Subject: Five-axis gantry CNC router, twelve a year

Hello,

We sell and lease machines to pattern and mould shops. They cut foam, tooling board, wood, plastics and some aluminium, and re-clamp large work too often. We want a five-axis gantry CNC router under our own name, twelve a year.

Blanks are up to 3.0 m by 1.7 m by 0.5 m high and weigh up to 2,000 kg, spread over the table. Pieces up to 2.5 m by 1.1 m must also be cut on all four sides in one clamping, with the tool axis as low as 120 mm above the table. The tool must tilt 105° either way from upright, and the head must turn 380° without unwinding. Allow for 250 N of steady cutting force, cutters up to 2 kg, and 20,000 rpm for small ones. Shape should hold within 0.3 mm. Rapids: 20 m/min level, 12 m/min vertical. Shops run two dusty shifts.

With the axes anywhere, it must stay within 5.3 m by 3.7 m by 3.6 m high. Floors allow 5.5 t for the bare machine. Doors are 3.0 m wide; assembly inside is fine. Customers' clamps use DIN 508 M8 nuts in 10 mm slots, 100 mm apart.

Supply is 380 V three-phase, 15 kW, with 6 bar air and cooling water. Our controls partner provides the cabinet, which plugs into two size 24B sockets, one for power and one for signals. Wiring follows IEC 60204-1. We fence the machine on site.

Works cost should stay below €90,000 without the cabinet. The maker has turning, welding, sheet metal, sawing, grinding, painting and milling up to 1.5 m, and buys in castings, forgings, extrusions, mouldings, gears, heat treatment and electronics.

Please send us a proposal.

Regards,
Purchasing

The designer's answer:

**1. Travels that serve an upright and a level spindle**

The tool tip lies 315 mm from the tilt axis B: 245 mm to the collet and 70 mm of cutter. With 800 mm of Z, the B axis moves from 94 to 894 mm above the table. A level tool therefore gets below 120 mm, and an upright tip rises to 894 − 315 = 579 mm, above a 500 mm blank. A stroke for upright work alone would leave the level tool at 315 mm.

Side cuts put the turning axis C 315 mm outside each face, so the largest four-sided piece needs 1.1 + 0.63 = 1.73 m across and 3.13 m along. I choose 2.0 m of X and 3.5 m of Y.

The load cases are 250 N at the tip and 20 kN on the table. Moving masses, still to be weighed, are about 820 kg in Y, 290 kg in X and 195 kg in Z.

**2. A fixed table between two walls**

A moving table needs 4.0 + 3.5 = 7.5 m of floor, against 5.3 m allowed. A bridge on rails at table height would need legs 1.14 m tall. Rails on raised walls cut them to 0.375 m; for equal sections the long legs bend (1,139/375)³ = 28 times as much.

The frame is 3.2 m wide over its feet and would not pass a 3.0 m door. The base is therefore a weldment 2.66 m wide, and each wall bolts on at three places. There are 24 M16 screws and six dowels.

**3. Straight guides from a 1.5 m mill**

Milling a 4.5 m wall outside costs money and transport on every machine. Instead, the Y and X rails lie on eight loose beds, each 1,360 mm long, with both seats and shoulders milled in one set-up. Set screws align the Y beds on the standing frame and the X beds on the beam, then 3 mm of epoxy is poured beneath. Cost decides this.

**4. A slotted table that leaves mass for the frame**

A cast-iron table 2.5 by 4.0 m and 40 mm thick weighs 2.9 t, more than half the allowance. I use 23 mm high aluminium planks; even solid they would weigh 0.62 t. A 20 × 6 mm steel flat closes each slot, spaces two planks and clamps their toes. Twelve machines use about 1.15 km of the full section, so an extrusion is reasonable.

Nine bearers share 20 kN. Each 100 × 120 × 8 mm tube sees 2,222 × 2,430 / 8 = 0.68 kN m, or 6 MPa. With pinned ends it would sag 0.3 mm; welded ends reduce that.

**5. The bridge**

The beam is a 300 × 200 × 10 mm tube. The 290 kg slide bends it FL³/48EI = 0.06 mm over 2.9 m. A 200 mm square tube would give 0.15 mm and could not carry the 260 mm wide beds. Each pedestal has two 10 mm sides and a welded cross web. Without the web, peak X thrust would sway the sides at least 0.5 mm.

A 40 mm ball screw 3.6 m long whirls near 15.1·10⁷ × 36/3,600² = 420 rpm, only 8 m/min at 20 mm lead. So X and Y use racks. A 4.9 N m servo, a 10:1 gearbox and a 30 mm pitch radius give 4.9 × 10 × 0.97/0.03 = 1.58 kN. Y has two such drives:

| Axis | Needed at 2 m/s² plus cutting | Rated |
|---|---|---|
| Y | 1.9 kN | 3.17 kN |
| X | 0.83 kN | 1.58 kN |

Four size 30 carriages guide each pedestal, and four the saddle.

**6. A ram that stays up without air**

A 32 × 10 mm ball screw drives Z, with its motor on the ram. Its 2.77 kN rating exceeds the weight of ram, head, cutter and leads, about 2.0 kN. A 63 mm air cylinder lifts 2,803 mm² × 0.6 MPa = 1.68 kN, so the motor normally holds little. Without air, the brake needs 2.0 kN × 10 mm/(2π) = 3.2 N m and has 8.

The ram tube is 220 × 280 × 5 mm. With an upright tool at the table, 250 N at the tip bends it about 0.02 mm.

**7. A head that turns in front of the saddle**

The head sweeps a 247 mm radius. The saddle lies 258 mm behind C and the bellows tray 256 mm. A 220 mm deep ram would bring C 60 mm closer and the head would strike at the top of Z; hence 280 mm.

C and B each use a 1.27 N m servo, a 40:44 belt and a hollow 100:1 strain-wave reducer, giving 1.27 × 110 × 0.7 = 98 N m. Cutting asks 250 × 0.315 = 79 N m; cutter and spindle weight bring B to about 90. Leads pass through C's hollow centre, cheaper than slip rings. A sliding stop ring permits ±213°.

**8. One arm, made into a channel**

A fork needs a second arm and bearing. One arm leaves the spindle's other side open, provided it is stiff enough. A plain 170 × 30 mm aluminium plate would move F(610³ − 315³)/3EI = 0.62 mm at the tip. Two 12 mm ribs, at least 81 mm deep, raise the plain section's stiffness fifteenfold, to about 0.04 mm.

The bought water-cooled spindle gives 3 kW and 24,000 rpm, with an ER20 collet.

**9. Dust, leads and service**

Bellows cover the X and Y guides. Three cable chains carry leads and hoses, and a 6 mm² wire bonds the links from frame to head. Nine oil lines feed the X and Z carriages and the ball nut; Y is greased by hand with the bellows peeled back. Removing the ram's foot cover exposes a window to the C belt and couplers.

**Making**

- Frame, beam and ram: sawn tube and laser- or plasma-cut plate, welded, then painted with seats masked.
- Beds, brackets and head plates: milled; each bed's seats and shoulders in one set-up.
- Ram plate: milled after welding; at 1,345 mm it fits the mill.
- Covers: laser-cut and bent. C hub, input pulleys and pulley spacer: turned; pulley teeth milled.
- Rails, racks, screw, servos, gearboxes, reducers, spindle, cylinder, chains and bellows: bought.

**Assembly**

1. Weld the base and walls; bolt and dowel them together.
2. Align and grout the Y beds; fit rails, racks and carriages; lay the table.
3. Fit pedestals and drives, then the beam with its grouted beds.
4. Build ram, screw and saddle on the bench; hang them on the beam and add the cylinder.
5. Fit the C drive on ground spacers that set C parallel to Z, then the arm and spindle.
6. Lay cables and hoses; fit covers and bellows.

**Check against the brief**

- Blanks from above: met; 3.44 × 1.94 m between switches for 3.0 × 1.7 m, upright tip to about 570 mm for 500.
- Four-sided work: met on travel, 2.81 × 1.31 m at tool contact for 2.5 × 1.1 m, axis down to 94 mm for 120; hose clearance beside tall pieces to be tested, once a guide holds in the hoses, drawn 355 mm from C with the face at 315.
- Tilt and turn: met; ±120° for ±105°, and 426° for 380°.
- Table load: met on bearer stress, 6 of 235 MPa; sag of the whole frame to be worked out and tested, with props if needed.
- 250 N and 2 kg cutter: met on rated torque for X, Y, Z and C. B, at 90 of 98 N m on an assumed 70% efficiency, needs the reducer's data or a larger servo. ER20 takes shanks only up to 13 mm; 2 kg cutters need the spindle maker's approval or a larger nose.
- Spindle speed: met, 24,000 rpm for 20,000.
- Shape within 0.3 mm: a miss is likely. Beam, ram and arm sum to 0.12 mm without joints; B's reducer, at about 100 kN m/rad for its size, adds 0.25 mm. B and C need stiffer reducers or output encoders; then to be tested.
- Rapids: met; level 25 m/min for 20, vertical 15 m/min for 12, and 12 m/min in the low zone named below, where stopping short of the Z buffers is to be tested.
- Space: met; about 4.8 × 3.33 × 3.25 m at the travel ends, within 5.3 × 3.7 × 3.6. Hose swing is to be measured.
- Mass: met by estimate, 4.9 of 5.5 t.
- Door: met, 2.66 of 3.0 m.
- Clamps and sockets: met; 10 mm slots at 100 mm, two size 24B.
- Supply: met; motors total 9.8 of 15 kW.
- IEC 60204-1 and two-shift life: to be tested. Guide, screw and reducer lives must be worked out, and Z's bare rails and screw need a dust cover.
- Twelve a year: suits the chosen processes; capacity to be confirmed.
- Cost: not costed; quotes and shop hours must be summed against €90,000. Grouted beds, sawn tube, cut plate and catalogue drives serve it.

Open points: below 325 mm of B-axis height, Z runs only with the spindle near level. At 45° this holds the tip 325 − 223 = 102 mm up, so the limit must follow tip height. The controller allows 12 m/min there while B's absolute encoder, checked at its home switch, shows the spindle near level; creep speed would miss the vertical rapid. At 2 m/s² Z stops from 12 m/min in 0.2²/(2 × 2) = 0.01 m, or 10 mm, and a level tool at 120 mm has 26 mm of travel left below it. Stopping short of the Z buffers at that speed has to be tested. The lower switch protects an upright cutter projecting 70 mm; longer tools rely on controller limits, which the controls partner must tie to tool length. The ram hangs from the Z bearing cap, so the cap is 15 mm thick and carries Z's full 8.3 kN peak. Half of that acts 20.7 mm inside each pair of screws and bends the cap to 4,150 × 20.7/600 = 143 MPa, under the steel's 235; a 10 mm cap would see 322 MPa and yield, and a wrong drive setting could drop the ram. The C and B drives are limited to 1.4 times rated torque, 98 × 1.4 = 137 N m, which is the reducers' rating; without that setting they could reach 294 N m, so it must be locked.

design.py (build123d, millimetres) builds the pieces and their assembly, and ends with product, the parts list, where each made piece names the folder of its shop programs. Part 1 of 5:

FILE: design.py
"""Five-axis raised-wall gantry router: frame, Y bridge, X saddle, Z ram, C and B head, spindle."""

import math
from collections import defaultdict

from build123d import *


BRIDGE_Y, SADDLE_X, C_ANGLE, B_ANGLE = -1430, -100, -30, 45
Y_TRAVEL, X_TRAVEL, Z_TRAVEL, C_SWING, B_SWING = 3500, 2000, 800, 213, 120  # the slides run from buffer to buffer
STOP_SPARE = 3  # the hard stops of C and B lie so many degrees beyond their swing
C_MIDDLE = -160  # C swings about the angle at which the hoses hang free of the arm

# ---- Base and table
LENGTH, BASE_WIDTH, SKID, SKID_LENGTH, SKID_X, SKID_OUT = 4500, 2630, 100, 400, 1410, 100
SKID_WALL, SKID_R = 4, 6
CHORD, CHORD_WALL, TOP_CHORD, TOP_CHORD_WALL, WINDOW, TUBE_R = 100, 6, 120, 8, 100, 12
BASE_TOP = SKID + CHORD + WINDOW + TOP_CHORD
CHORD_X, END_Y = (BASE_WIDTH - CHORD) / 2, (LENGTH - CHORD) / 2
CROSS_Y = [-1720 + 490 * k for k in range(8)]
TIE_Y = [-1500, -500, 500, 1500]
SHEET, BEND_R = 2, 2
TABLE_WIDTH, TABLE_LENGTH, SLOTS, SLOT_PITCH, THROAT, SLOT_LIP, SLOT_ROOM = 2500, 4000, 25, 100, 10, 7, 7  # T-slots for DIN 508 M8 nuts
TABLE_Y = (TABLE_LENGTH - LENGTH) / 2
SLOT_FLOOR, PLANK_TOE = (20, 6), (5, 3)  # a steel floor closes each slot, spaces its two planks and clamps their toes
SLOT_FOOT, EDGE_TOE = SLOT_FLOOR[0] + 0.4, 15  # the floor's screws pass through an edge plank's wider toe
BEDDING, TABLE_BEARERS = 3, [-END_Y, *CROSS_Y]  # poured epoxy takes up the weldments' errors under table and guides
PLANK = PLANK_TOE[1] + SLOT_FLOOR[1] + SLOT_ROOM + SLOT_LIP
TABLE_TOP = BASE_TOP + BEDDING + PLANK
APRON_WIDTH, APRON_HEIGHT, APRON_SCREW_X, APRON_SCREW_DOWN = 2490, 85, [-1180, -590, 0, 590, 1180], 55
DECK_WIDTH, DECK_LENGTH, DECK = 2480, 480, 4
FLANGE_TOP, BASE_FLANGE, POST_FLANGE, GUSSET, GUSSET_REACH = 480, 15, 20, 10, 65
FLANGE_BOLT_Y, HIGH_BOLT_Z = 55, 450
LOW_BOLT_Z, BOLT_ACCESS, WALL_DOWEL, WALL_DOWEL_Y = 150, 32, 10, -22  # the lower bolts go in from outside, through the post

# ---- Walls
POST, POST_WALL, WALL_BEAM_WALL, WALL_X, WALL_TOP, CAP_PLATE = 200, 8, 10, 1450, 1150, 4
POST_Y = [(POST - LENGTH) / 2, 0, (LENGTH - POST) / 2]
BAY = POST_Y[2] - POST
FOOT_PLATE, FOOT_REACH, FOOT_TOP, FOOT_KNEE, FOOT_LEDGE, FOOT_INSET = 12, 50, 430, 150, 6, 6
PANEL_X, LEDGE_X, LEDGE_Z = 1440, 1316, 416
MULLION, MULLION_DEPTH, MULLION_WALL, MULLION_R, MULLION_FOOT = 50, 30, 3, 5, 10
LIP, LIP_FOOT, LIP_WALL = 30, 20, 3
CAP_HEIGHT, CAP_SHEET, CAP_WING_LOW, CAP_WING_HIGH = 92, 3, 60, 20

# ---- Guides and racks
RAIL_30 = dict(width=28, height=26, waist=20.5, pitch=80, screw=8, sink=12, top=45, gap=6, block=60, long=97.4, steel=70, holes=40, deep=10)
RAIL_25 = dict(width=23, height=22, waist=16.6, pitch=60, screw=6, sink=9, top=40, gap=5.5, block=48, long=84, steel=58, holes=35, deep=8)
BED_LENGTH, BED, BED_SEAT, BED_SINK, Y_BEDS, X_BEDS, Y_BED_WIDTH, X_BED_WIDTH = 1360, 15, 12, 7, 3, 2, 150, 260  # a bed carries both rails of a guide
BED_SCREW_X, BED_JACK_X, BED_SCREW_IN = (-600, 0, 600), (-570, 30, 570), 9  # screws that draw a bed down, and set screws that lift it
BED_TOP, GUIDE_HEIGHT = BEDDING + BED, BEDDING + BED_SEAT + RAIL_30["top"]
Y_RAIL, Y_BLOCK, X_RAIL, X_BLOCK = 54, 145, 110, 140
MODULE, TEETH, RACK, RACK_PITCH, RACK_HOLE_IN, RACK_SINK, BACKLASH = 2, 30, 24, BED_LENGTH / 10, 8, 7, 0.08
PINION_R, RACK_LINE = MODULE * TEETH / 2, RACK - MODULE
Y_RACK_LENGTH, Y_RACK_Y, Y_RACK_BACK, Y_RACK_PAD = 27 * RACK_PITCH, RACK_PITCH / 2, -22, 25
X_RACK_LENGTH, X_RACK_BACK, X_RACK_PAD, RACK_PAD_WIDTH = 16 * RACK_PITCH, -1375, 15, 18  # the pads end behind the tips of the pinions' teeth
BUFFER_D, BUFFER_LENGTH, BUFFER_STUD, BUFFER_AT, Y_STOP_X = 25, 20, 10, 39, 11
SENSOR_D, SENSOR_GAP, SENSOR_IN, SWITCH_WARNING = 12, 2, 68, 30  # X and Y trip so far before their buffers
SENSOR_LENGTH = {"Proximity switch": 62, "Short switch": 45}
STOP_THICK, STOP_BACK, STOP_HEIGHT, STOP_SCREWS, FLAG_HEIGHT = 12, 40, 52, (-30, -8, 16), 15
FLAG_LENGTH, SENSOR_FACE = BUFFER_LENGTH + SENSOR_IN + SWITCH_WARNING, BED_TOP + FLAG_HEIGHT + SENSOR_GAP - GUIDE_HEIGHT
STRIKER, STRIKER_SCREW, STRIKER_SINK = (34, 18, 16), 8, 7  # widens a carriage's edge to the buffer's whole face

# ---- Servo motors and gearboxes
SERVO_LINEAR = dict(frame=100, length=157, spigot=95, circle=115, flange=10, screw=6, shaft=24, out=45, key=0, plugs=(90, 135))
SERVO_Z = dict(SERVO_LINEAR, length=198, plugs=(60, 110))
SERVO_C = dict(frame=60, length=110, spigot=50, circle=70, flange=7, screw=5, shaft=14, out=30, key=5, plugs=(60, 95))
SERVO_B = dict(SERVO_C, frame=80, length=98, spigot=70, circle=90, plugs=(28, 58))
PLUG_OUT = 18
GEARBOX_D, GEARBOX_LENGTH, GEARBOX_PILOT, GEARBOX_CIRCLE, GEARBOX_SHAFT, GEARBOX_OUT, GEAR_RATIO = 100, 105, 68, 85, 22, 54, 10
KEY, HUB_D, HUB_LENGTH = 6, 40, 10
DRIVE_PLATE, DRIVE_SCREWS, DRIVE_SINK, MESH_RANGE, PINION_HOLE = (100, 145, 12), (70, 116), 7, 2, 72  # a gearbox's plate slides in slots to set the mesh
INPUT_HUB, HUB_PINCH, HUB_PINCH_SEAT, HUB_SLIT = 50, 18.5, 6, 1.5  # slit clamping hubs of gearbox and coupling

# ---- Pedestals
PED_LENGTH, PED_WIDTH, PED_SIDE, PED_BASE, PED_SKIRT = 400, 190, 10, 25, 45
PED_Z = WALL_TOP + GUIDE_HEIGHT
PED_HEIGHT, PED_KNEE, PED_REAR_KNEE, PED_TOP_FRONT, PED_TOP_REAR = 375, 127, 300, -10, 150
PED_PROFILE = [(-PED_LENGTH / 2, -PED_SKIRT), (-PED_LENGTH / 2, PED_KNEE), (PED_TOP_FRONT, PED_HEIGHT), (PED_TOP_REAR, PED_HEIGHT), (PED_LENGTH / 2, PED_REAR_KNEE), (PED_LENGTH / 2, -PED_SKIRT)]
PED_INNER = PED_WIDTH - 2 * PED_SIDE
PED_LOW_SCREWS, PED_LOW_DOWELS, PED_HIGH_SCREWS, PED_HIGH_DOWEL = [-185, 0, 185], [-70, 70], [5, 40, 100, 135], 70
COVER_SCREW_LOW, COVER_SCREW_KNEE, COVER_SCREW_TOP, COVER_GAP_WIDTH, COVER_GAP_TOP = 52, 25, 30, 156, 15
COVER_PORT, COVER_PORT_Z = 55, 250  # cable port in the rear cover
Y_PINION = (Y_RACK_BACK + RACK_LINE + PINION_R, 45)
GROOVE_PLAY, PED_BOARD_Y, DOWEL = 2, -90, 6
PED_WEB_Y, PED_WEB_LOW, PED_WEB_HIGH = -30, 45, 340  # the leads pass under the web
PED_GROOVE = BED_TOP + Y_RACK_PAD + RACK + GROOVE_PLAY - GUIDE_HEIGHT
BEAM_FOOT, BEAM_FOOT_SPIGOT, BEAM_FOOT_STEP = 15, 25, 30

# ---- Beam
BEAM_LENGTH, BEAM_HEIGHT, BEAM_DEPTH, BEAM_WALL, BEAM_R, BEAM_FRONT = 3100, 300, 200, 10, 15, -1455
BEAM_Z = PED_Z + PED_HEIGHT + BEAM_FOOT + BEAM_HEIGHT / 2
BEAM_TOP, BEAM_REAR, BEAM_INNER = BEAM_Z + BEAM_HEIGHT / 2, BEAM_FRONT + BEAM_DEPTH, BEAM_LENGTH - 2 * CAP_PLATE
RIB_X, RIB_SHEET, RIB_PLAY, RIB_WINDOW, PLUG_WELD = [-1000, -500, 0, 500, 1000], 8, 1, 100, 16
TRAY_SHEET, TRAY_LIP, TRAY_LAP, TRAY_SCREW_IN, TRAY_SCREW_X = 3, 16, 43, 29, [-540, -180, 180, 540]
TRAY_BAR, HOOK_BAR, HOOK_BAR_IN = (25, 10), 8, 21
X_STOP_Z = -50
BEAM_CLIP_SPAN, BEAM_CLIP_PITCH, BEAM_CLIP_Z = 3000, 300, -100  # clips under the duct carry the right pedestal's cables

# ---- Bellows and cable chains
FOLD, FOLD_WALL, BELLOWS_FRAME, Y_FOLDS, X_FOLDS = 12, 3, 5, 100, 85
Y_BELLOWS, X_BELLOWS = (188, CAP_HEIGHT - LIP_WALL), (335, 84)
X_BELLOWS_BACK, BELLOWS_SCREW, BELLOWS_SEAM = 2, 62, 0.38
X_BELLOWS_MID = (X_BELLOWS[0] - BEAM_HEIGHT) / 2 - TRAY_BAR[1]
HOOK_REACH, HOOK_DROP = 44, 24  # the top of an X bellows hooks behind a bar on the beam
LONG_CHAIN = dict(width=125, depth=45, radius=100, pitch=50, holes=80)
Z_CHAIN = dict(width=63, depth=42, radius=100, pitch=40, holes=28)
CHAIN_END, CHAIN_WALL, CHAIN_RIM, CHAIN_PLATE, CHAIN_LAP, CHAIN_PIVOT = 50, 1.6, 10, 5, 20, 10
DUCT_LENGTH, DUCT_WIDTH, DUCT_SIDE, DUCT_HOLE = 1200, 140, 40, -500
Y_DUCT_Y, Y_DUCT_Z, Y_CHAIN_LOOP, X_CHAIN_LOOP, X_CHAIN_END = 440, 960, 500, 650, 90
Y_CHAIN_END, Y_BRACKET_SHEET, Y_BRACKET_Y, Y_BRACKET_WIDTH, Y_BRACKET_REACH, Y_BRACKET_WINDOW = 250, 6, 128, 60, 160, (104, 66)
Z_CHAIN_X, Z_CHAIN_LOOP, Z_CHAIN_FIXED, Z_CHAIN_TOP = 168, 1850, 2100, 2465
Z_BRACKET_SHEET, Z_BRACKET_HEIGHT, Z_BRACKET_FOOT = 4, 70, 50

# ---- Saddle; heights from the beam's centre line
SADDLE_WIDTH, SADDLE_THICK, SADDLE_LOW, SADDLE_SHOULDER, SADDLE_HIGH, SADDLE_NECK = 380, 30, -145, 310, 375, 230
SADDLE_TAB = 50  # carries the fixed end of the Z chain
SADDLE_BACK = BEAM_FRONT - GUIDE_HEIGHT
SADDLE_FRONT = SADDLE_BACK - SADDLE_THICK
Z_RAIL, Z_BLOCKS, RISER, RISER_LENGTH, RISER_DOWELS = 75, (20, 280), 28, 340, (100, 170)
RISER_MID = sum(Z_BLOCKS) / 2
SHELF_WIDTH, SHELF_LENGTH, SHELF = 230, 395, 15
SHELF_SCREWS, SHELF_DOWELS, SHELF_RIB_SCREW = (-105, -40, 40, 105), (-75, 75), 70
SHELF_Z = BEAM_TOP + X_RACK_PAD + GEARBOX_OUT - DRIVE_PLATE[2] - SHELF
X_PINION_Y = X_RACK_BACK + RACK_LINE + PINION_R
SHELF_RIB, SHELF_RIB_LENGTH, SHELF_RIB_HEIGHT, SHELF_RIB_X = 10, 220, 90, 109
SHELF_WINDOW, SHELF_WINDOW_R, SHELF_WINDOW_X, SHELF_BOARD_Y, SHELF_UNITS = (100, 110), 12, -20, 70, (-80, 80)
GUARD_HALF, GUARD_HEIGHT, GUARD_SHEET, GUARD_GAP = 38, 36, 4, 4  # round the X pinion
SHELF_LEAD_HOLE, SHELF_LEAD_D = (-24, 13), 10
NUT_BLOCK, NUT_BLOCK_TOP, NUT_BLOCK_SCREWS = (98, 64, 40), 280, (76, 20)
Z_SENSORS = [(0, -50), (105, 345)]  # for the low bracket at the top of Z, and for the cam near the table

# ---- Balance cylinder, ISO 15552 with a 63 bore
CYL_X, CYL_BORE, CYL_STROKE, CYL_SQUARE, CYL_CAP, CYL_HOLES, CYL_COLLAR, CYL_ROD, CYL_NOSE = -164, 63, 830, 75, 40.5, 56.5, 45, 20, 37
CYL_LENGTH, CYL_Z = CYL_STROKE + 121, 1762
CYL_POST, CYL_POST_THICK, CYL_POST_X, CYL_FOOT, CYL_TOP, CYL_POST_SCREWS = 80, 10, -168, 12, 10, [(-175, 215), (-145, 215), (-175, 290), (-145, 290)]
CYL_Y = SADDLE_FRONT - CYL_POST_THICK - 1 - CYL_SQUARE / 2

# ---- Ram
RAM, RAM_WALL, RAM_R, RAM_SLOPE, RAM_PEAK, LID = 220, 5, 15, 31, 2642, 3
RAM_DEPTH = 280  # brings the C axis so far forward that the head turns all round in front of the saddle
RAM_BEHIND, RAM_MID = RAM_DEPTH - RAM / 2, (RAM_DEPTH - RAM) / 2  # from the C axis to the tube's back and to its middle
RAM_PLATE_WIDTH, RAM_PLATE, RAM_BAND, RAM_PLATE_TOP = 200, 20, 2, 2635
RAM_BACK = SADDLE_FRONT - RISER - RAIL_25["top"]
RAM_Y = RAM_BACK - RAM_PLATE - RAM_BEHIND
SCREW_Y, BRACKET_DEPTH = (SADDLE_FRONT + RAM_BACK) / 2, 66
Z_RAIL_LOW = BEAM_Z + RISER_MID - RISER_LENGTH / 2 - BUFFER_LENGTH - Z_TRAVEL / 2
Z_RAIL_LENGTH = RISER_LENGTH + 2 * BUFFER_LENGTH + Z_TRAVEL
Z_RAIL_HIGH = Z_RAIL_LOW + Z_RAIL_LENGTH
LOW_BRACKET, ROD_EAR, ROD_HOLE, TOP_BRACKET, BRACKET_SCREWS, BRACKET_SINK = 20, 19, 16.5, 35, [-85, -60, 60, 85], 16
TRAY_GAP = 4  # the low bracket passes so far in front of the bellows tray, and its switch stands out as far
BEARING_BORE, BEARING_OD, BEARING_WIDTH, BEARING_LIP = 25, 52, 15, 44  # 7205 B with two lip seals
SUPPORT_OD, SUPPORT_WIDTH, SUPPORT_LIP = 47, 12, 42  # 6005 with two lip seals
BEARING_PRESS, BEARING_NIP, BEARING_FLOAT = SUPPORT_OD - 0.02, 0.2, 1  # N7 seat; the cap nips the fixed pair; the journal slides in the support bearing
ROD_NUT_SEAT, ROD_NUT_SINK = 32, 4
BEARING_CAP, BEARING_CAP_SCREWS = (96, 60, 15), (72, 40)  # the ram hangs from the cap, which bears the screw's peak force
SCREW_D, SCREW_LEAD, JOURNAL_LENGTH, JOURNAL_THREAD, SCREW_END, SCREW_END_LENGTH = 32, 10, 65, 18, 20, 30
CAP_SEAT = TOP_BRACKET + BEARING_NIP
SCREW_SHOULDER = Z_RAIL_HIGH + CAP_SEAT - 2 * BEARING_WIDTH
NUT_D, NUT_LENGTH, NUT_FLANGE, NUT_FLANGE_THICK, NUT_FLATS, NUT_CIRCLE, NUT_ANGLES = 50, 90, 80, 12, 62, 65, [0, 45, 135, 180, 225, 315]
SLEEVE_OD, SLEEVE_BORE, SLEEVE_LENGTH, COUPLING_D, COUPLING_LENGTH, COUPLING_Z = 32, BEARING_BORE + 0.1, JOURNAL_LENGTH - JOURNAL_THREAD - 2 * BEARING_WIDTH + 2, 55, 66, 2565
Z_MOTOR_PLATE, Z_MOTOR_PLATE_SCREWS = (200, 108, 15), [-88, -65, 65, 88]
HOSE_D, HOSE_HOLE_Y = 36, -23
CLIP_Z, CLIP_Y, CLIP, CLIP_LANE = (1620, 2420), -30, (26, 64, 14), (-6, 10)  # the middle of a clip's opening, across it and over its foot
TIE, CONDUIT_TIE, TIE_BAND = (17.6, 8.6), (39, 29.6), 1.2  # a few tenths into the hoses
LAMP_Z, LAMP_Y, LAMP, LAMP_LEAD = 1593, -76, (205, 58, 76), 9

# ---- Ram foot and C axis
FOOT_WIDTH, FOOT_LOW, FOOT_KNEE_Z, FOOT_SLOPE, FOOT_COLLAR = 310, 1298, 1492, 50, 15
C_SEAT, C_PLATE, RAM_FLANGE, RAM_OPENING = 1335, 20, 12, 206
TRAM, TRAM_D, GRIND = 3, 25, 0.5  # spacers that are ground to set C parallel to Z
FOOT_INNER = FOOT_WIDTH - 2 * SHEET
RAM_LOW = C_SEAT + C_PLATE + TRAM + RAM_FLANGE
C_PLATE_SCREWS = [(x, y) for x in (-130, 130) for y in (-130, 10, 150)]
C_PLATE_DOWELS, FOOT_SCREW_Y = [(-130, 80), (130, -60)], (-100, 60)
FOOT_BACK = 105  # the cover's sides reach as far back as the brake allows
RAM_BOARD_Z, RAM_PORT, RAM_PORT_X = 1430, 25, -70
RAM_WINDOW, RAM_WINDOW_R, RAM_WINDOW_Y, RAM_WINDOW_Z, FOOT_PLAY = (120, 95), 15, -30, 1432, 2
WAVE = dict(od=147, flange=11, circle=132, body=115, depth=32.5, face=25, bore=36, shaft=44, out=97, out_circle=72, end=54, end_circle=45, end_z=39.5)  # hollow unit size 32
WAVE_SCREWS, WAVE_RATIO = 12, 100
OUTPUT_PILOT, OUTPUT_SPIGOT, OUTPUT_DOWEL, OUTPUT_DOWEL_OUT = 58, 2.5, (42, 15), 6  # centre and clock what an output carries; radius and angle
OUTPUT_SPIGOT_D = OUTPUT_PILOT - 0.03
BELT_PITCH, BELT_WIDTH, BELT_BACK, PULLEY_TEETH, PULLEY_FACE, PULLEY_PILOT, PULLEY_COLLAR, PULLEY_BORE = 5, 15, 1.7, 44, 16, 5, 62, 38  # HTD 5M
PULLEY_SEAT = WAVE["end"] + 0.03
MOTOR_TEETH, PULLEY_GROOVE, PULLEY_DEPTH = 40, 3.1, 2.1
PULLEY_OD, MOTOR_PULLEY_OD = (round(teeth * BELT_PITCH / math.pi - 1.14, 1) for teeth in (PULLEY_TEETH, MOTOR_TEETH))
BELT_FROM_MOTOR, MOTOR_PLATE, STANDOFF_D, STANDOFF_BORE, C_CENTRES, B_CENTRES = 22, 6, 12, 6, 85, 165
C_MOTOR = C_CENTRES * math.cos(math.radians(45))
C_POSTS = [(93, -15), (15, -93), (93, -93)]
C_BELT = WAVE["end_z"] + PULLEY_FACE / 2
C_STANDOFF = C_BELT + BELT_FROM_MOTOR - MOTOR_PLATE - C_PLATE
HUB_TOP, HUB_NECK, HUB_NECK_D, HUB_FLANGE, HUB_FLANGE_D, HUB_SPIGOT, HUB_CIRCLE, HUB_ACCESS, HUB_RECESS = 18, 17, 60, 20, 125, 3, 104, 10, 46
HUB_HEIGHT = HUB_TOP + HUB_NECK + HUB_FLANGE
CABLE_TUBE, CABLE_TUBE_WALL, CABLE_TUBE_LENGTH = 32, 1.5, 160
HUB_BORE, HUB_PILOT, HUB_BEVEL, HUB_RECESS_DEPTH, HEAD_BORE = CABLE_TUBE + 0.05, HUB_NECK_D + 0.04, 3, OUTPUT_SPIGOT + 2, 40
C_PIN, C_FLAG, C_FLAG_IN, C_FLAG_ANGLE, C_DOG, C_SENSOR_AT = 12, 80, 42, 165, 40, 112  # the hub's pin is home flag and stop
C_PIN_HOLE = C_PIN - 0.03  # an undersize dowel reamer, so that the hardened pins are tight
RING_BORE, RING_OD, RING_R, RING_PLAY = 149, 204, 88, 0.2  # the pin takes a ring along, so that C stops after more than a turn
SHOULDER_SCREW = dict(d=8, length=12, thread=11, head=13, high=5.5, key=4)  # ISO 7379
RING = SHOULDER_SCREW["length"] - RING_PLAY
RING_MIDDLE = C_MIDDLE + C_FLAG_ANGLE + 180
RING_SWING = C_SWING + STOP_SPARE - 180 + math.degrees(math.asin(C_PIN / RING_R))
COUPLER, COUPLER_AT, COUPLER_Z = (20, 90), 14, 210  # part the head's leads above the cable tube

# ---- Head; x runs along the B axis from the arm to the spindle
HEAD_TOP = C_SEAT - WAVE["face"] - HUB_HEIGHT
HEAD_PLATE, ARM_WIDTH, ARM_FACE, ARM_THICK, ARM_OUTER, B_DROP, ARM_END = 20, 170, -76, 30, -231, 315, 80
ARM_HEIGHT = B_DROP - HEAD_PLATE
ARM_SCREWS, ARM_DOWELS, ARM_COVER_SCREWS = [-65, -20, 20, 65], [-42, 42], (-40, 210)
KNEE, KNEE_LAND, KNEE_SCREW = 50, 8, 30
ARM_RIB, ARM_RIB_Y, ARM_RIB_TOP, ARM_RIB_SCREWS, ARM_RIB_TOP_SCREWS, RIB_SINK = 12, 76, 121, (35, 100, 170, 235), (24, 64, 104), 12
WAVE_SINK, B_SPACER, ARM_PORT, ARM_PORT_Z = 17, 70, 26, 252
B_PIN, B_PIN_LENGTH, B_PIN_OUT, B_PIN_R, B_HOME = 10, 18, 7, 83, 45  # the clamp's pin is home flag, and meets two pins of the arm
B_STOP = B_SWING + STOP_SPARE + 2 * math.degrees(math.asin(B_PIN / 2 / B_PIN_R))
B_BEARING, STEADY, STEADY_SCREW = (55, 72, 9), (2 * ARM_RIB_Y + ARM_RIB, 90, 12), 30  # a 6811 takes the belt's pull next to the pulley
B_BEARING_AT = B_SPACER - PULLEY_PILOT - B_BEARING[2] - 0.1
B_SEAT, WAVE_RECESS = ARM_FACE - WAVE_SINK, WAVE["od"] + 1
B_BELT = B_SEAT - WAVE["end_z"] - B_SPACER - PULLEY_FACE / 2
B_MOTOR_FACE = B_BELT + BELT_FROM_MOTOR
ARM_RIB_STEP = round(WAVE_SINK + WAVE["end_z"] + B_BEARING_AT + (B_BEARING[2] - STEADY[2]) / 2 - ARM_THICK)
B_STANDOFF, B_POSTS, B_MOTOR_PLATE = ARM_FACE - ARM_THICK - B_MOTOR_FACE, (104, 60), (120, 90)
B_POCKET, B_POCKET_R, B_POCKET_DEPTH = 88, 12, 17
CLAMP_FACE = B_SEAT + WAVE["face"]
CLAMP_WIDTH, CLAMP_BACK, CHEEK, CHEEK_AT, CHEEK_SCREW, CHEEK_DOWEL = 132, 12, 16, (-92, 44), 45, 22
PINCH_AT, PINCH_SEAT, PINCH_DEPTH, PINCH_LUG, LUG_FOOT, LUG_R, SLIT = 73, 16, 16, 81, 45, 5.5, 2
SPINDLE_X = 30
CHEEK_REACH = SPINDLE_X - CLAMP_FACE - CLAMP_BACK
SPINDLE_D, SPINDLE_REAR, SPINDLE_CAP, SPINDLE_FRONT, SPINDLE_NOSE, COLLET_AT, CUTTER_D, CUTTER_OUT = 100, 125, 35, -150, -180, -245, 6, 70
HEAD_CLIP = (68, -6)
ARM_CLIP = (-175, 0)  # holds the earth wire under the arm's cover
Z_CAM, Z_CAM_SCREWS, TABLE_WARNING = (20, 10), [(-3, 7), (-23, 28)], 10  # trips the lower switch with an upright cutter so far over the table
Z_CAM_LENGTH = Z_RAIL_HIGH - BEAM_Z - Z_SENSORS[1][1] - (HEAD_TOP - B_DROP + COLLET_AT - CUTTER_OUT - TABLE_TOP - TABLE_WARNING)

# ---- Electrics
BOARD, BOARD_HOLES, BOARD_SPACER = (80, 50, 1.6), (70, 40), 8
BOARD_INPUTS, BOARD_TRUNK, BOARD_LAMP = [-24, -12, 0, 12, 24], -10, 18
HOOD, HOOD_SCREW = (100, 60, 45), 60
BOX, BOX_Y, BOX_EAR, BOX_RIM, SOCKET_Y = (120, 300, 200), -1860, 25, 12, [-72, 72]
ENTRY, ENTRY_DOWN = (58, 147, 10), 85  # cable entry plate in the box's rear end, on a cut-out of size 24B
UNION_PLATE, UNION_X, UNION_Y, UNION_PITCH, UNION_D, UNION_HEIGHT = (230, 110, 4), -1712, -1300, 35, 16, 26  # water and air, apart from the electrics
SOCKET, SOCKET_FLANGE, SOCKET_SCREWS, SOCKET_CUTOUT = (43, 140, 29), 5, (32, 130), (35, 108)  # bulkhead housing, size 24B
EARTH_Y, EARTH_X, EARTH_LUG, TOOTHED_WASHER, GROMMET_WALL = -1450, -60, (16, 32, 2), (8.4, 15, 0.8), 2.5
BEAM_EARTH, SHELF_EARTH, RAM_EARTH, HEAD_EARTH = (-1400, -80), (-92, 250), (70, 60), (-190, 55)  # an M8 earth screw on each link

# ---- Standard sizes
COARSE = {3: 0.5, 4: 0.7, 5: 0.8, 6: 1, 8: 1.25, 10: 1.5, 16: 2}
TAP_DRILL = {3: 2.5, 4: 3.3, 5: 4.2, 6: 5, 8: 6.8, 10: 8.5, 16: 14}
CLEARANCE = {3: 3.4, 4: 4.5, 5: 5.5, 6: 6.6, 8: 9, 10: 11, 16: 17.5}
COUNTERBORE = {5: 10, 6: 11, 8: 15, 10: 18}
WASHER_16 = (17, 30, 3)  # ISO 7089
CAP_HEAD = {3: (5.5, 2.5), 4: (7, 3), 5: (8.5, 4), 6: (10, 5), 8: (13, 6), 10: (16, 8), 16: (24, 14)}  # ISO 4762: head, key
BUTTON_HEAD = {4: (7.6, 2.2, 2.5), 5: (9.5, 2.75, 3), 6: (10.5, 3.3, 4)}  # ISO 7380: head, height, key
SUNK_HEAD = {5: (9.3, 3.5)}  # ISO 14581: head, which passes a slot's throat, and key
LEAD_IN, EDGE_BREAK = 0.5, 0.3

ABOVE, BELOW = (Align.CENTER, Align.CENTER, Align.MIN), (Align.CENTER, Align.CENTER, Align.MAX)
UP, DOWN, LEFT, RIGHT, FRONT, REAR = (0, 0, 1), (0, 0, -1), (-1, 0, 0), (1, 0, 0), (0, -1, 0), (0, 1, 0)


def facing(point, normal, across=None):
    """A place on a face: its z points out of the material."""
    return Plane(origin=point, z_dir=normal, x_dir=across).location


def spots(points, z, normal=UP):
    return [facing((x, y, z), normal) for x, y in points]


def grid(dx, dy, x=0, y=0):
    return [(x + i * dx / 2, y + j * dy / 2) for i in (-1, 1) for j in (-1, 1)]


def polar(radius, angle):
    return radius * math.cos(math.radians(angle)), radius * math.sin(math.radians(angle))


def ring(diameter, count, start=0, x=0, y=0):
    return [(x + u, y + v) for u, v in (polar(diameter / 2, start + 360 * k / count) for k in range(count))]


def row(length, pitch):
    """Even places along a length, about its middle."""
    count = round(length / pitch)
    return [(k - (count - 1) / 2) * pitch for k in range(count)]


def drill(places, diameter, depth):
    with Locations(*places):
        Cylinder(diameter / 2, depth, align=BELOW, mode=Mode.SUBTRACT)


def tap_blind(places, size, depth):
    drill(places, size, depth)
    drill(places, TAP_DRILL[size], depth + 3 * COARSE[size])


def counterbore(places, size, sink, depth):
    drill(places, CLEARANCE[size], depth)
    drill(places, COUNTERBORE[size], sink)


def lead_in(place, diameter):
    with Locations(place):
        Cone(diameter / 2, diameter / 2 + LEAD_IN, LEAD_IN, align=BELOW, mode=Mode.SUBTRACT)


def box_section(width, height, wall, radius):
    with BuildSketch() as section:
        RectangleRounded(width, height, radius)
        RectangleRounded(width - 2 * wall, height - 2 * wall, radius - wall, mode=Mode.SUBTRACT)
    return section.sketch


def box_tube(width, height, wall, length, radius=TUBE_R):
    """A hollow section along x, about its middle."""
    with BuildPart() as tube:
        extrude(Plane.YZ * box_section(width, height, wall, radius), amount=length / 2, both=True)
    return tube.part


def folded(points, thickness, radius):
    """The section of a bent sheet; points follow one face, and the metal lies to their left."""
    line = [Vector(p) for p in points]
    ways = [(b - a).normalized() for a, b in zip(line, line[1:])]
    lefts = [Vector(-w.Y, w.X) for w in ways]
    other = [p + (a + b) * (thickness / (1 + a.dot(b))) for p, a, b in zip(line, lefts[:1] + lefts, lefts + lefts[-1:])]
    with BuildSketch() as section:
        with BuildLine():
            Polyline(*line, *other[::-1], close=True)
        make_face()
        for k in range(1, len(line) - 1):
            inner, outer = (other[k], line[k]) if ways[k - 1].cross(ways[k]).Z > 0 else (line[k], other[k])
            fillet(section.vertices().sort_by_distance(outer)[0], radius + thickness)
            fillet(section.vertices().sort_by_distance(inner)[0], radius)
    return Face(section.face().outer_wire())


def stretch(section, plane, start, end):
    """Extrudes a section that lies in a plane, between two offsets along its normal."""
    extrude(plane.offset(start) * section, amount=end - start, dir=plane.z_dir)


# ======== Base and table

SLOT_X = row(SLOTS * SLOT_PITCH, SLOT_PITCH)


def make_skid():
    return box_tube(SKID, SKID, SKID_WALL, SKID_LENGTH, SKID_R)


def make_low_side_chord():
    return box_tube(CHORD, CHORD, CHORD_WALL, LENGTH - 2 * CHORD)


def make_top_side_chord():
    return box_tube(CHORD, TOP_CHORD, TOP_CHORD_WALL, LENGTH - 2 * CHORD)


def make_low_end_chord():
    return box_tube(CHORD, CHORD, CHORD_WALL, BASE_WIDTH)


def make_top_end_chord():
    with BuildPart() as chord:
        add(box_tube(CHORD, TOP_CHORD, TOP_CHORD_WALL, BASE_WIDTH))
        drill([facing((x, -CHORD / 2, TOP_CHORD / 2 + BEDDING + PLANK - APRON_SCREW_DOWN), FRONT) for x in APRON_SCREW_X], 5, TOP_CHORD_WALL)
        drill(spots([(x, 0) for x in SLOT_X], TOP_CHORD / 2), 5, TOP_CHORD_WALL)
    return chord.part


def make_chord_spacer():
    return box_tube(CHORD, CHORD, CHORD_WALL, WINDOW)


def make_cross_member():
    with BuildPart() as member:
        add(box_tube(CHORD, TOP_CHORD, TOP_CHORD_WALL, BASE_WIDTH - 2 * CHORD))
        drill(spots([(x, 0) for x in SLOT_X], TOP_CHORD / 2), 5, TOP_CHORD_WALL)
    return member.part


def make_cross_tie():
    return box_tube(CHORD, CHORD, CHORD_WALL, BASE_WIDTH - 2 * CHORD)


def make_end_panel():
    with BuildPart() as panel:
        Box(CHORD_X - CHORD, WINDOW, SHEET, align=ABOVE)
    return panel.part


def wall_flange(thickness, low, high_hole, low_hole):
    with BuildPart() as flange:
        with BuildSketch():
            Rectangle(POST, FLANGE_TOP - low, align=(Align.CENTER, Align.MIN))
        extrude(amount=thickness)
        for z, hole in ((HIGH_BOLT_Z, high_hole), (LOW_BOLT_Z, low_hole)):
            drill(spots([(s * FLANGE_BOLT_Y, z - low) for s in (-1, 1)], thickness), hole, thickness)
        drill(spots([(WALL_DOWEL_Y, HIGH_BOLT_Z - low)], thickness), WALL_DOWEL, thickness)
    return flange.part


def make_base_flange():
    return wall_flange(BASE_FLANGE, SKID, CLEARANCE[16], 16)


def make_post_flange():
    return wall_flange(POST_FLANGE, SKID + FOOT_PLATE, 16, CLEARANCE[16])


def gusset(reach, height, thickness, land):
    with BuildPart() as plate:
        with BuildSketch():
            Polygon((0, 0), (reach, 0), (reach, land), (land, height), (0, height), align=None)
        extrude(amount=thickness / 2, both=True)
    return plate.part


def make_flange_gusset():
    return gusset(GUSSET_REACH, FLANGE_TOP - BASE_TOP, GUSSET, 10)


def plank_outline(whole):
    """The extruded section between two slots, or its half at the table's edge."""
    body, toe, toe_height = (SLOT_PITCH - SLOT_FOOT) / 2, PLANK_TOE[0] if whole else EDGE_TOE, PLANK_TOE[1]
    lip = (SLOT_PITCH - THROAT) / 2
    side = [(body + toe, 0), (body + toe, toe_height), (body, toe_height), (body, PLANK - SLOT_LIP), (lip, PLANK - SLOT_LIP), (lip, PLANK)]
    return side + ([(-y, z) for y, z in side[::-1]] if whole else [(0, PLANK), (0, 0)])


def plank(whole):
    with BuildPart() as bar:
        with BuildSketch(Plane.YZ):
            Polygon(*plank_outline(whole), align=None)
        extrude(amount=TABLE_LENGTH / 2, both=True)
    return bar.part


def make_table_plank():
    return plank(True)


FLOOR_SCREWS = [(y - TABLE_Y, 0) for y in TABLE_BEARERS]


def make_edge_plank():
    with BuildPart() as edge:
        add(plank(False))
        stations = sorted({s * x for x, _ in FLOOR_SCREWS for s in (-1, 1)})  # serves left and right
        drill(spots([(x, SLOT_PITCH / 2) for x in stations], PLANK_TOE[1]), CLEARANCE[5], PLANK_TOE[1])
    return edge.part


def make_slot_floor():
    with BuildPart() as floor:
        Box(TABLE_LENGTH, *SLOT_FLOOR, align=ABOVE)
        with Locations(*spots(FLOOR_SCREWS, SLOT_FLOOR[1])):
            CounterSinkHole(CLEARANCE[5] / 2, SUNK_HEAD[5][0] / 2, counter_sink_angle=90)
    return floor.part


def make_table_apron():
    with BuildPart() as apron:
        with BuildSketch():
            Rectangle(APRON_WIDTH, APRON_HEIGHT, align=(Align.CENTER, Align.MAX))
            with GridLocations(SLOT_PITCH, 0, SLOTS, 1):
                Rectangle(THROAT, 2 * SLOT_LIP, mode=Mode.SUBTRACT)
                with Locations((0, -SLOT_LIP - SLOT_ROOM / 2)):
                    Rectangle(SLOT_FOOT, SLOT_ROOM, mode=Mode.SUBTRACT)
        extrude(amount=SHEET)
        drill(spots([(x, -APRON_SCREW_DOWN) for x in APRON_SCREW_X], SHEET), CLEARANCE[5], SHEET)
    return apron.part


def make_rear_deck():
    with BuildPart() as deck:
        with BuildSketch():
            RectangleRounded(DECK_WIDTH, DECK_LENGTH, 5)
        extrude(amount=DECK)
    return deck.part


# ======== Walls

POST_LENGTH = WALL_TOP - POST - SKID - FOOT_PLATE
WALL_LENGTH = LENGTH - 2 * CAP_PLATE
BOX_SCREW = (BOX[1] + BOX_EAR) / 2
SOCKET_HOLES = [p for y in SOCKET_Y for p in grid(*SOCKET_SCREWS, 0, y)]
BOX_X = PANEL_X + SHEET + 4 + BOX[0] / 2 - WALL_X


def bed_places(stations, rail, beds=1):
    """Two rows of places just inside the rails, on one bed or on several in a line."""
    return [(middle + x, s * (rail - RAIL_30["width"] / 2 - BED_SCREW_IN)) for middle in row(beds * BED_LENGTH, BED_LENGTH) for x in stations for s in (-1, 1)]


def make_foot_plate():
    with BuildPart() as plate:
        with BuildSketch():
            with Locations(((FOOT_REACH - POST_FLANGE) / 2, 0)):
                Rectangle(POST_FLANGE + POST + FOOT_REACH, POST)
            Circle(10, mode=Mode.SUBTRACT)  # vents the post
        extrude(amount=FOOT_PLATE)
    return plate.part


def make_post():
    bolts = [(POST_LENGTH / 2 + SKID + FOOT_PLATE - LOW_BOLT_Z, s * FLANGE_BOLT_Y) for s in (-1, 1)]
    with BuildPart() as post:
        add(box_tube(POST, POST, POST_WALL, POST_LENGTH))
        drill(spots(bolts, POST / 2), BOLT_ACCESS, POST_WALL)
        drill(spots(bolts, -POST / 2, DOWN), CLEARANCE[16], POST_WALL)
    return post.part


def make_foot_gusset():
    low = SKID + FOOT_PLATE
    with BuildPart() as plate:
        with BuildSketch():
            Polygon((0, 0), (FOOT_REACH, 0), (FOOT_REACH, FOOT_KNEE - low), (FOOT_LEDGE, FOOT_TOP - low), (0, FOOT_TOP - low), align=None)
        extrude(amount=GUSSET / 2, both=True)
    return plate.part


def make_wall_sill():
    return box_tube(CHORD, CHORD, CHORD_WALL, BAY)


def make_wall_panel():
    with BuildPart() as panel:
        stretch(folded([(LEDGE_X - PANEL_X, 0), (SHEET, 0), (SHEET, WALL_TOP - POST - LEDGE_Z)], SHEET, BEND_R), Plane.XZ, -BAY / 2, BAY / 2)
    return panel.part


def make_mullion():
    return box_tube(MULLION, MULLION_DEPTH, MULLION_WALL, WALL_TOP - POST - LEDGE_Z - SHEET - MULLION_FOOT, MULLION_R)


def make_mullion_foot():
    with BuildPart() as foot:
        Box(PANEL_X - LEDGE_X - 2 * BEND_R, MULLION, MULLION_FOOT, align=(Align.MIN, Align.CENTER, Align.MIN))
    return foot.part


def make_wall_beam():
    with BuildPart() as beam:
        add(box_tube(POST, POST, WALL_BEAM_WALL, WALL_LENGTH))
        drill(spots(bed_places(BED_SCREW_X, Y_RAIL, Y_BEDS), POST / 2), 6, WALL_BEAM_WALL)
        drill(spots(grid(2 * BOX_SCREW, 50, BOX_Y, BOX_X), -POST / 2, DOWN), 6, WALL_BEAM_WALL)  # connector box
        drill(spots([(EARTH_Y, -EARTH_X)], -POST / 2, DOWN), 8, WALL_BEAM_WALL)  # earth screw
    return beam.part


def make_wall_end_plate():
    with BuildPart() as plate:
        with BuildSketch():
            RectangleRounded(POST, POST, 4)
        extrude(amount=CAP_PLATE)
    return plate.part


def make_bellows_lip():
    with BuildPart() as lip:
        with BuildSketch(Plane.YZ):
            Polygon((0, 0), (LIP_FOOT, 0), (LIP_FOOT, LIP_WALL), (LIP_WALL, LIP_WALL), (LIP_WALL, LIP), (0, LIP), align=None)
        extrude(amount=LENGTH / 2 - CAP_WING_LOW, both=True)
    return lip.part


BELLOWS_BAND = FOLD + FOLD_WALL


def make_bellows_cap():
    half = POST / 2
    with BuildPart() as cap:
        stretch(folded([(-half, CAP_WING_LOW), (-half, 0), (half, 0), (half, CAP_WING_LOW)], CAP_SHEET, CAP_SHEET), Plane.XY, 0, CAP_HEIGHT)
        with BuildSketch(Plane.YZ):
            Polygon((CAP_WING_LOW, LIP), (CAP_WING_LOW, CAP_HEIGHT), (CAP_WING_HIGH, CAP_HEIGHT), align=None)
        extrude(amount=half, both=True, mode=Mode.SUBTRACT)
        drill([facing((x, 0, CAP_HEIGHT - BELLOWS_BAND / 2), FRONT) for x in (-BELLOWS_SCREW, BELLOWS_SCREW)], CLEARANCE[4], CAP_SHEET)
    return cap.part


def rack_holes(length, back=0):
    return [(x, back + RACK_HOLE_IN) for x in row(length, RACK_PITCH)]


Y_STOP_AT = (Y_TRAVEL + PED_LENGTH - (Y_BEDS - 1) * BED_LENGTH) / 2 + BUFFER_LENGTH  # from the middle of the last bed
X_STOP_AT = (X_TRAVEL + SADDLE_WIDTH - (X_BEDS - 1) * BED_LENGTH) / 2 + BUFFER_LENGTH


def guide_bed(width, rail, stop_at, stop_y, rack=()):
    with BuildPart() as bed:
        Box(BED_LENGTH, width, BED_SEAT, align=ABOVE)
        Box(BED_LENGTH, 2 * rail - RAIL_30["width"], BED, align=ABOVE)  # its edges are the rails' shoulders
        drill(spots([(x, s * rail) for x in row(BED_LENGTH, RAIL_30["pitch"]) for s in (-1, 1)], BED_SEAT), 8, BED_SEAT)
        drill(spots(bed_places(BED_JACK_X, rail), BED), 8, BED)
        counterbore(spots(bed_places(BED_SCREW_X, rail), BED), 6, BED_SINK, BED)
        counterbore(spots([(s * (stop_at - x), stop_y) for x in STOP_SCREWS for s in (-1, 1)], 0, DOWN), 6, BED_SINK, BED)
        if rack:
            drill(spots(rack, BED), 6, BED)
    return bed.part


def make_y_guide_bed():
    return guide_bed(Y_BED_WIDTH, Y_RAIL, Y_STOP_AT, Y_STOP_X, rack_holes(BED_LENGTH, Y_RACK_BACK))


def make_x_guide_bed():
    return guide_bed(X_BED_WIDTH, X_RAIL, X_STOP_AT, X_STOP_Z)


def make_y_rack_pad():
    with BuildPart() as pad:
        Box(Y_RACK_LENGTH, RACK_PAD_WIDTH, Y_RACK_PAD, align=(Align.CENTER, Align.MIN, Align.MIN))
        drill(spots(rack_holes(Y_RACK_LENGTH), Y_RACK_PAD), CLEARANCE[6], Y_RACK_PAD)
    return pad.part


def make_x_rack_pad():
    with BuildPart() as pad:
        Box(X_RACK_LENGTH, RACK_PAD_WIDTH, X_RACK_PAD, align=(Align.CENTER, Align.MIN, Align.MIN))
        drill(spots(rack_holes(X_RACK_LENGTH), X_RACK_PAD), 6, X_RACK_PAD)
    return pad.part


def make_end_stop():  # carries a buffer; its low tongue is the limit switch's flag
    with BuildPart() as stop:
        with BuildSketch():
            Polygon((-STOP_BACK, 0), (FLAG_LENGTH, 0), (FLAG_LENGTH, FLAG_HEIGHT), (0, FLAG_HEIGHT), (0, STOP_HEIGHT), (-25, STOP_HEIGHT), (-STOP_BACK, FLAG_HEIGHT), align=None)
        extrude(amount=STOP_THICK / 2, both=True)
        tap_blind([facing((0, BUFFER_AT, 0), RIGHT)], 6, BUFFER_STUD + 2)
        tap_blind([facing((x, 0, 0), FRONT) for x in STOP_SCREWS], 6, FLAG_HEIGHT)
    return stop.part


STRIKER_SCREWS = [(-STRIKER_SCREW, 0), (STRIKER_SCREW, 0)]


def make_striker():
    with BuildPart() as striker:
        Box(*STRIKER, align=ABOVE)
        counterbore(spots(STRIKER_SCREWS, STRIKER[2]), 6, STRIKER_SINK, STRIKER[2])
    return striker.part


def striker_holes(strikers):
    return [striker * Pos(*screw) for striker in strikers for screw in STRIKER_SCREWS]


def make_chain_duct():
    half = DUCT_WIDTH / 2
    with BuildPart() as duct:
        stretch(folded([(-half, DUCT_SIDE), (-half, 0), (half, 0), (half, DUCT_SIDE)], SHEET, BEND_R), Plane.YZ, -DUCT_LENGTH / 2, DUCT_LENGTH / 2)
        drill(spots([(DUCT_HOLE, s * LONG_CHAIN["holes"] / 2) for s in (-1, 1)], SHEET), CLEARANCE[5], SHEET)
    return duct.part


UNIONS = [(0, y) for y in row(3 * UNION_PITCH, UNION_PITCH)]


def make_union_plate():
    length, width, thickness = UNION_PLATE
    with BuildPart() as plate:
        with BuildSketch():
            with Locations((length / 2 - UNION_D - 2, 0)):
                RectangleRounded(length, width, 8)
        extrude(amount=thickness)
        drill(spots(UNIONS, thickness), UNION_D + 0.5, thickness)
    return plate.part


# ======== Pedestals and beam

PED_BLOCKS = grid(2 * Y_RAIL, 2 * Y_BLOCK)
PED_BLOCK_SCREWS = [p for x, y in PED_BLOCKS for p in grid(RAIL_30["holes"], RAIL_30["holes"], x, y)]
PED_SENSORS = [(Y_STOP_X, s * (PED_LENGTH / 2 - SENSOR_IN)) for s in (-1, 1)]
PED_STRIKERS = [facing((Y_RACK_BACK + RACK + GROOVE_PLAY + STRIKER[1] / 2, s * (PED_LENGTH - STRIKER[0]) / 2, 0), DOWN, REAR) for s in (-1, 1)]
BLOCK_SINK = 9
PED_HIGH_Z = PED_HEIGHT - BEAM_FOOT_SPIGOT / 2


def make_pedestal_base():
    with BuildPart() as base:
        Box(PED_INNER, PED_LENGTH, PED_BASE, align=ABOVE)
        with Locations((Y_RACK_BACK + RACK / 2, 0)):
            Box(RACK + 2 * GROOVE_PLAY, PED_LENGTH, PED_GROOVE, align=ABOVE, mode=Mode.SUBTRACT)
        drill(spots([Y_PINION], PED_BASE), PINION_HOLE, PED_BASE)
        drill(spots(grid(*DRIVE_SCREWS, *Y_PINION), PED_BASE), 8, PED_BASE)
        tap_blind(striker_holes(PED_STRIKERS), 6, 13)
        counterbore(spots(PED_BLOCK_SCREWS, PED_BASE), 8, BLOCK_SINK, PED_BASE)
        drill(spots(PED_SENSORS, PED_BASE), SENSOR_D, PED_BASE)
        tap_blind(spots(grid(*BOARD_HOLES, 0, PED_BOARD_Y), PED_BASE), 3, 7)
        for side in (-1, 1):
            tap_blind([facing((side * PED_INNER / 2, y, PED_BASE / 2), (side, 0, 0)) for y in PED_LOW_SCREWS], 8, 12)
            drill([facing((side * PED_INNER / 2, y, PED_BASE / 2), (side, 0, 0)) for y in PED_LOW_DOWELS], DOWEL, 11)
    return base.part


def drive_plate(way):
    """Carries a gearbox; its slots lie square to the rack."""
    width, length, thickness = DRIVE_PLATE
    with BuildPart() as plate:
        with BuildSketch():
            RectangleRounded(width, length, 6)
            with Locations(*grid(*DRIVE_SCREWS)):
                SlotCenterToCenter(2 * MESH_RANGE, CLEARANCE[8], rotation=way, mode=Mode.SUBTRACT)
        extrude(amount=thickness)
        drill([Pos(0, 0, thickness)], GEARBOX_PILOT, thickness)
        lead_in(Pos(0, 0, thickness), GEARBOX_PILOT)
        counterbore(spots(ring(GEARBOX_CIRCLE, 4, 45), 0, DOWN), 6, DRIVE_SINK, thickness)
    return plate.part


def make_y_drive_plate():
    return drive_plate(0)


def make_x_drive_plate():
    return drive_plate(90)


def make_pedestal_web():
    with BuildPart() as web:
        with BuildSketch():
            Rectangle(PED_INNER, PED_WEB_HIGH - PED_WEB_LOW, align=(Align.CENTER, Align.MIN))
        extrude(amount=PED_SIDE / 2, both=True)
    return web.part


def cover_screws(low, knee, top):
    """Places on the edge of a pedestal's side: point and outward normal, in y and z."""
    out = math.copysign(1, knee[0])
    way = (Vector(top) - Vector(knee)).normalized()
    normal = (out * way.Y, -out * way.X)
    on_slope = [Vector(knee) + way * COVER_SCREW_KNEE, Vector(top) - way * COVER_SCREW_TOP]
    return [((low[0], COVER_SCREW_LOW), (out, 0)), *[((p.X, p.Y), normal) for p in on_slope]]


FRONT_EDGE, REAR_EDGE = PED_PROFILE[:3], PED_PROFILE[:2:-1]
COVER_SCREW_X = (PED_WIDTH - PED_SIDE) / 2


def cover_places(edge, xs, proud=0):
    return [facing((x, y + ny * proud, z + nz * proud), (0, ny, nz)) for (y, z), (ny, nz) in cover_screws(*edge) for x in xs]

def make_pedestal_side():
    with BuildPart() as side:
        with BuildSketch(Plane.YZ):
            Polygon(*PED_PROFILE[::-1], align=None)
        extrude(amount=PED_SIDE / 2, both=True)
        screws = [(y, PED_BASE / 2) for y in PED_LOW_SCREWS] + [(y, PED_HIGH_Z) for y in PED_HIGH_SCREWS]
        dowels = [(y, PED_BASE / 2) for y in PED_LOW_DOWELS] + [(PED_HIGH_DOWEL, PED_HIGH_Z)]
        drill([facing((PED_SIDE / 2, y, z), RIGHT) for y, z in screws], CLEARANCE[8], PED_SIDE)
        drill([facing((PED_SIDE / 2, y, z), RIGHT) for y, z in dowels], DOWEL, PED_SIDE)
        tap_blind(cover_places(FRONT_EDGE, [0]) + cover_places(REAR_EDGE, [0]), 5, 10)
    return side.part


def pedestal_cover(edge, port):
    low, knee, top = edge
    end = Vector(top) - (Vector(top) - Vector(knee)).normalized() * 3
    line = [low, knee, (end.X, end.Y)]
    with BuildPart() as cover:
        stretch(folded(line if knee[0] < 0 else line[::-1], SHEET, BEND_R), Plane.YZ, -PED_WIDTH / 2, PED_WIDTH / 2)
        with Locations((0, low[0], COVER_GAP_TOP)):  # passes rails, rack and buffer
            Box(COVER_GAP_WIDTH, 4 * SHEET, 2 * PED_SKIRT, align=BELOW, mode=Mode.SUBTRACT)
        drill(cover_places(edge, (-COVER_SCREW_X, COVER_SCREW_X), SHEET), CLEARANCE[5], SHEET)
        if port:
            drill([facing((0, low[0] + SHEET, COVER_PORT_Z), REAR)], COVER_PORT, SHEET)
    return cover.part


def make_front_cover():
    return pedestal_cover(FRONT_EDGE, False)


def make_rear_cover():
    return pedestal_cover(REAR_EDGE, True)


def make_beam_foot():
    length, middle = PED_TOP_REAR - PED_TOP_FRONT, (PED_TOP_REAR + PED_TOP_FRONT) / 2
    with BuildPart() as foot:
        with Locations((0, middle)):
            Box(PED_INNER, length, BEAM_FOOT_SPIGOT, align=BELOW)
        with Locations((0, middle + BEAM_FOOT_STEP / 2)):  # stops short of the bellows tray
            Box(PED_WIDTH, length - BEAM_FOOT_STEP, BEAM_FOOT, align=ABOVE)
        for side in (-1, 1):
            tap_blind([facing((side * PED_INNER / 2, y, -BEAM_FOOT_SPIGOT / 2), (side, 0, 0)) for y in PED_HIGH_SCREWS], 8, 12)
            drill([facing((side * PED_INNER / 2, PED_HIGH_DOWEL, -BEAM_FOOT_SPIGOT / 2), (side, 0, 0))], DOWEL, 11)
    return foot.part


TRAY_X = (-BEAM_INNER / 4, BEAM_INNER / 4)
BELLOWS_OUT = X_BELLOWS_BACK + X_BELLOWS[1]
TRAY_OUT = BELLOWS_OUT + 2 * TRAY_SHEET
BEAM_CLIPS = [facing((x, BEAM_DEPTH / 2, BEAM_CLIP_Z), REAR, LEFT) for x in row(BEAM_CLIP_SPAN, BEAM_CLIP_PITCH)]


def make_beam():
    with BuildPart() as beam:
        add(box_tube(BEAM_DEPTH, BEAM_HEIGHT, BEAM_WALL, BEAM_INNER, BEAM_R))
        drill([facing((x, -BEAM_DEPTH / 2, z), FRONT) for x, z in bed_places(BED_SCREW_X, X_RAIL, X_BEDS)], 6, BEAM_WALL)
        drill([facing((BEAM_EARTH[0], BEAM_DEPTH / 2, BEAM_EARTH[1]), REAR)], 8, BEAM_WALL)  # earth screw
        drill([clip * Pos(0, CLIP_SCREW) for clip in BEAM_CLIPS], 5, BEAM_WALL)
        for side in (-1, 1):  # plug welds of the ribs
            drill(spots([(x, 40) for x in RIB_X], side * BEAM_HEIGHT / 2, (0, 0, side)), PLUG_WELD, BEAM_WALL)
    return beam.part


def make_beam_rib():  # slides in on the tube's floor
    with BuildPart() as rib:
        with BuildSketch() as outline:
            with Locations((0, -RIB_PLAY / 2)):
                Rectangle(BEAM_DEPTH - 2 * BEAM_WALL - 2 * RIB_PLAY, BEAM_HEIGHT - 2 * BEAM_WALL - RIB_PLAY)
            chamfer(outline.vertices(), 12)
            Circle(RIB_WINDOW / 2, mode=Mode.SUBTRACT)
        extrude(amount=RIB_SHEET / 2, both=True)
    return rib.part


def x_bellows_screws():
    return [(BELLOWS_BAND / 2 - BELLOWS_OUT, X_BELLOWS_MID + s * BELLOWS_SCREW) for s in (-1, 1)]


def make_beam_end_plate():
    with BuildPart() as plate:
        with BuildSketch():
            with Locations((-TRAY_OUT, X_BELLOWS_MID + X_BELLOWS[0] / 2)):
                RectangleRounded(TRAY_OUT + BEAM_DEPTH, X_BELLOWS[0] + TRAY_SHEET, 3, align=(Align.MIN, Align.MAX))
        extrude(amount=CAP_PLATE / 2, both=True)
        drill(spots(x_bellows_screws(), CAP_PLATE / 2), CLEARANCE[4], CAP_PLATE)
    return plate.part


def make_bellows_tray():  # its lip stands in front of the bellows' foot
    with BuildPart() as tray:
        stretch(folded([(-TRAY_OUT, TRAY_LIP), (-TRAY_OUT, 0), (TRAY_LAP, 0)], TRAY_SHEET, TRAY_SHEET), Plane.YZ, *TRAY_X)
        drill(spots([(x, TRAY_SCREW_IN) for x in TRAY_SCREW_X], TRAY_SHEET), CLEARANCE[6], TRAY_SHEET)
    return tray.part


def make_tray_bar():
    with BuildPart() as bar:
        Box(BEAM_INNER, *TRAY_BAR, align=BELOW)
        drill(spots([(x + dx, 0) for x in TRAY_X for dx in TRAY_SCREW_X], 0), 6, TRAY_BAR[1])
    return bar.part


def make_hook_bar():
    with BuildPart() as bar:
        Box(BEAM_INNER, HOOK_BAR, HOOK_BAR, align=ABOVE)
    return bar.part


Y_CHAIN_X = -WALL_X - POST / 2 - DUCT_WIDTH / 2
CHAIN_RISE = SHEET + LONG_CHAIN["depth"] + 2 * LONG_CHAIN["radius"]
Y_BRACKET_Z = Y_DUCT_Z + CHAIN_RISE - PED_Z
Y_BRACKET_OUT = Y_CHAIN_X + WALL_X + PED_WIDTH / 2


def make_y_chain_bracket():
    with BuildPart() as bracket:
        section = folded([(-Y_BRACKET_REACH, Y_BRACKET_Z), (0, Y_BRACKET_Z), (0, Y_BRACKET_Z + 50)], Y_BRACKET_SHEET, Y_BRACKET_SHEET)
        stretch(section, Plane.XZ, -Y_BRACKET_Y - Y_BRACKET_WIDTH / 2, Y_BRACKET_WIDTH / 2 - Y_BRACKET_Y)
        with Locations((-Y_BRACKET_REACH, Y_BRACKET_Y, Y_BRACKET_Z)):  # reaches back behind the pedestal
            Box(Y_BRACKET_REACH - 2 * Y_BRACKET_SHEET - 2, Y_CHAIN_END + CHAIN_END / 2 - Y_BRACKET_Y, Y_BRACKET_SHEET, align=Align.MIN)
        with BuildSketch(Plane.XY.offset(Y_BRACKET_Z)):  # the cables rise here
            with Locations((Y_BRACKET_OUT, Y_CHAIN_END - CHAIN_END / 2 - 10)):
                RectangleRounded(*Y_BRACKET_WINDOW, 4, align=(Align.CENTER, Align.MAX))
        extrude(amount=Y_BRACKET_SHEET, mode=Mode.SUBTRACT)
        drill(spots([(Y_BRACKET_OUT + s * LONG_CHAIN["holes"] / 2, Y_CHAIN_END) for s in (-1, 1)], Y_BRACKET_Z + Y_BRACKET_SHEET), CLEARANCE[5], Y_BRACKET_SHEET)
    return bracket.part


# ======== Saddle; upright pieces have y up and z toward the front

X_BLOCKS = grid(2 * X_BLOCK, 2 * X_RAIL)
X_BLOCK_SCREWS = [p for x, y in X_BLOCKS for p in grid(RAIL_30["holes"], RAIL_30["holes"], x, y)]
Z_BLOCK_SCREWS = [p for x in (-Z_RAIL, Z_RAIL) for y in Z_BLOCKS for p in grid(RAIL_25["holes"], RAIL_25["holes"], x, y)]
X_SENSORS = [(s * (SADDLE_WIDTH / 2 - SENSOR_IN), X_STOP_Z) for s in (-1, 1)]
SADDLE_STRIKERS = [facing((s * (SADDLE_WIDTH - STRIKER[0]) / 2, X_STOP_Z, 0), DOWN, RIGHT) for s in (-1, 1)]
SHELF_HOLES, SHELF_DOWEL_HOLES = ([(x, SHELF_Z - BEAM_Z + SHELF / 2) for x in xs] for xs in (SHELF_SCREWS, SHELF_DOWELS))
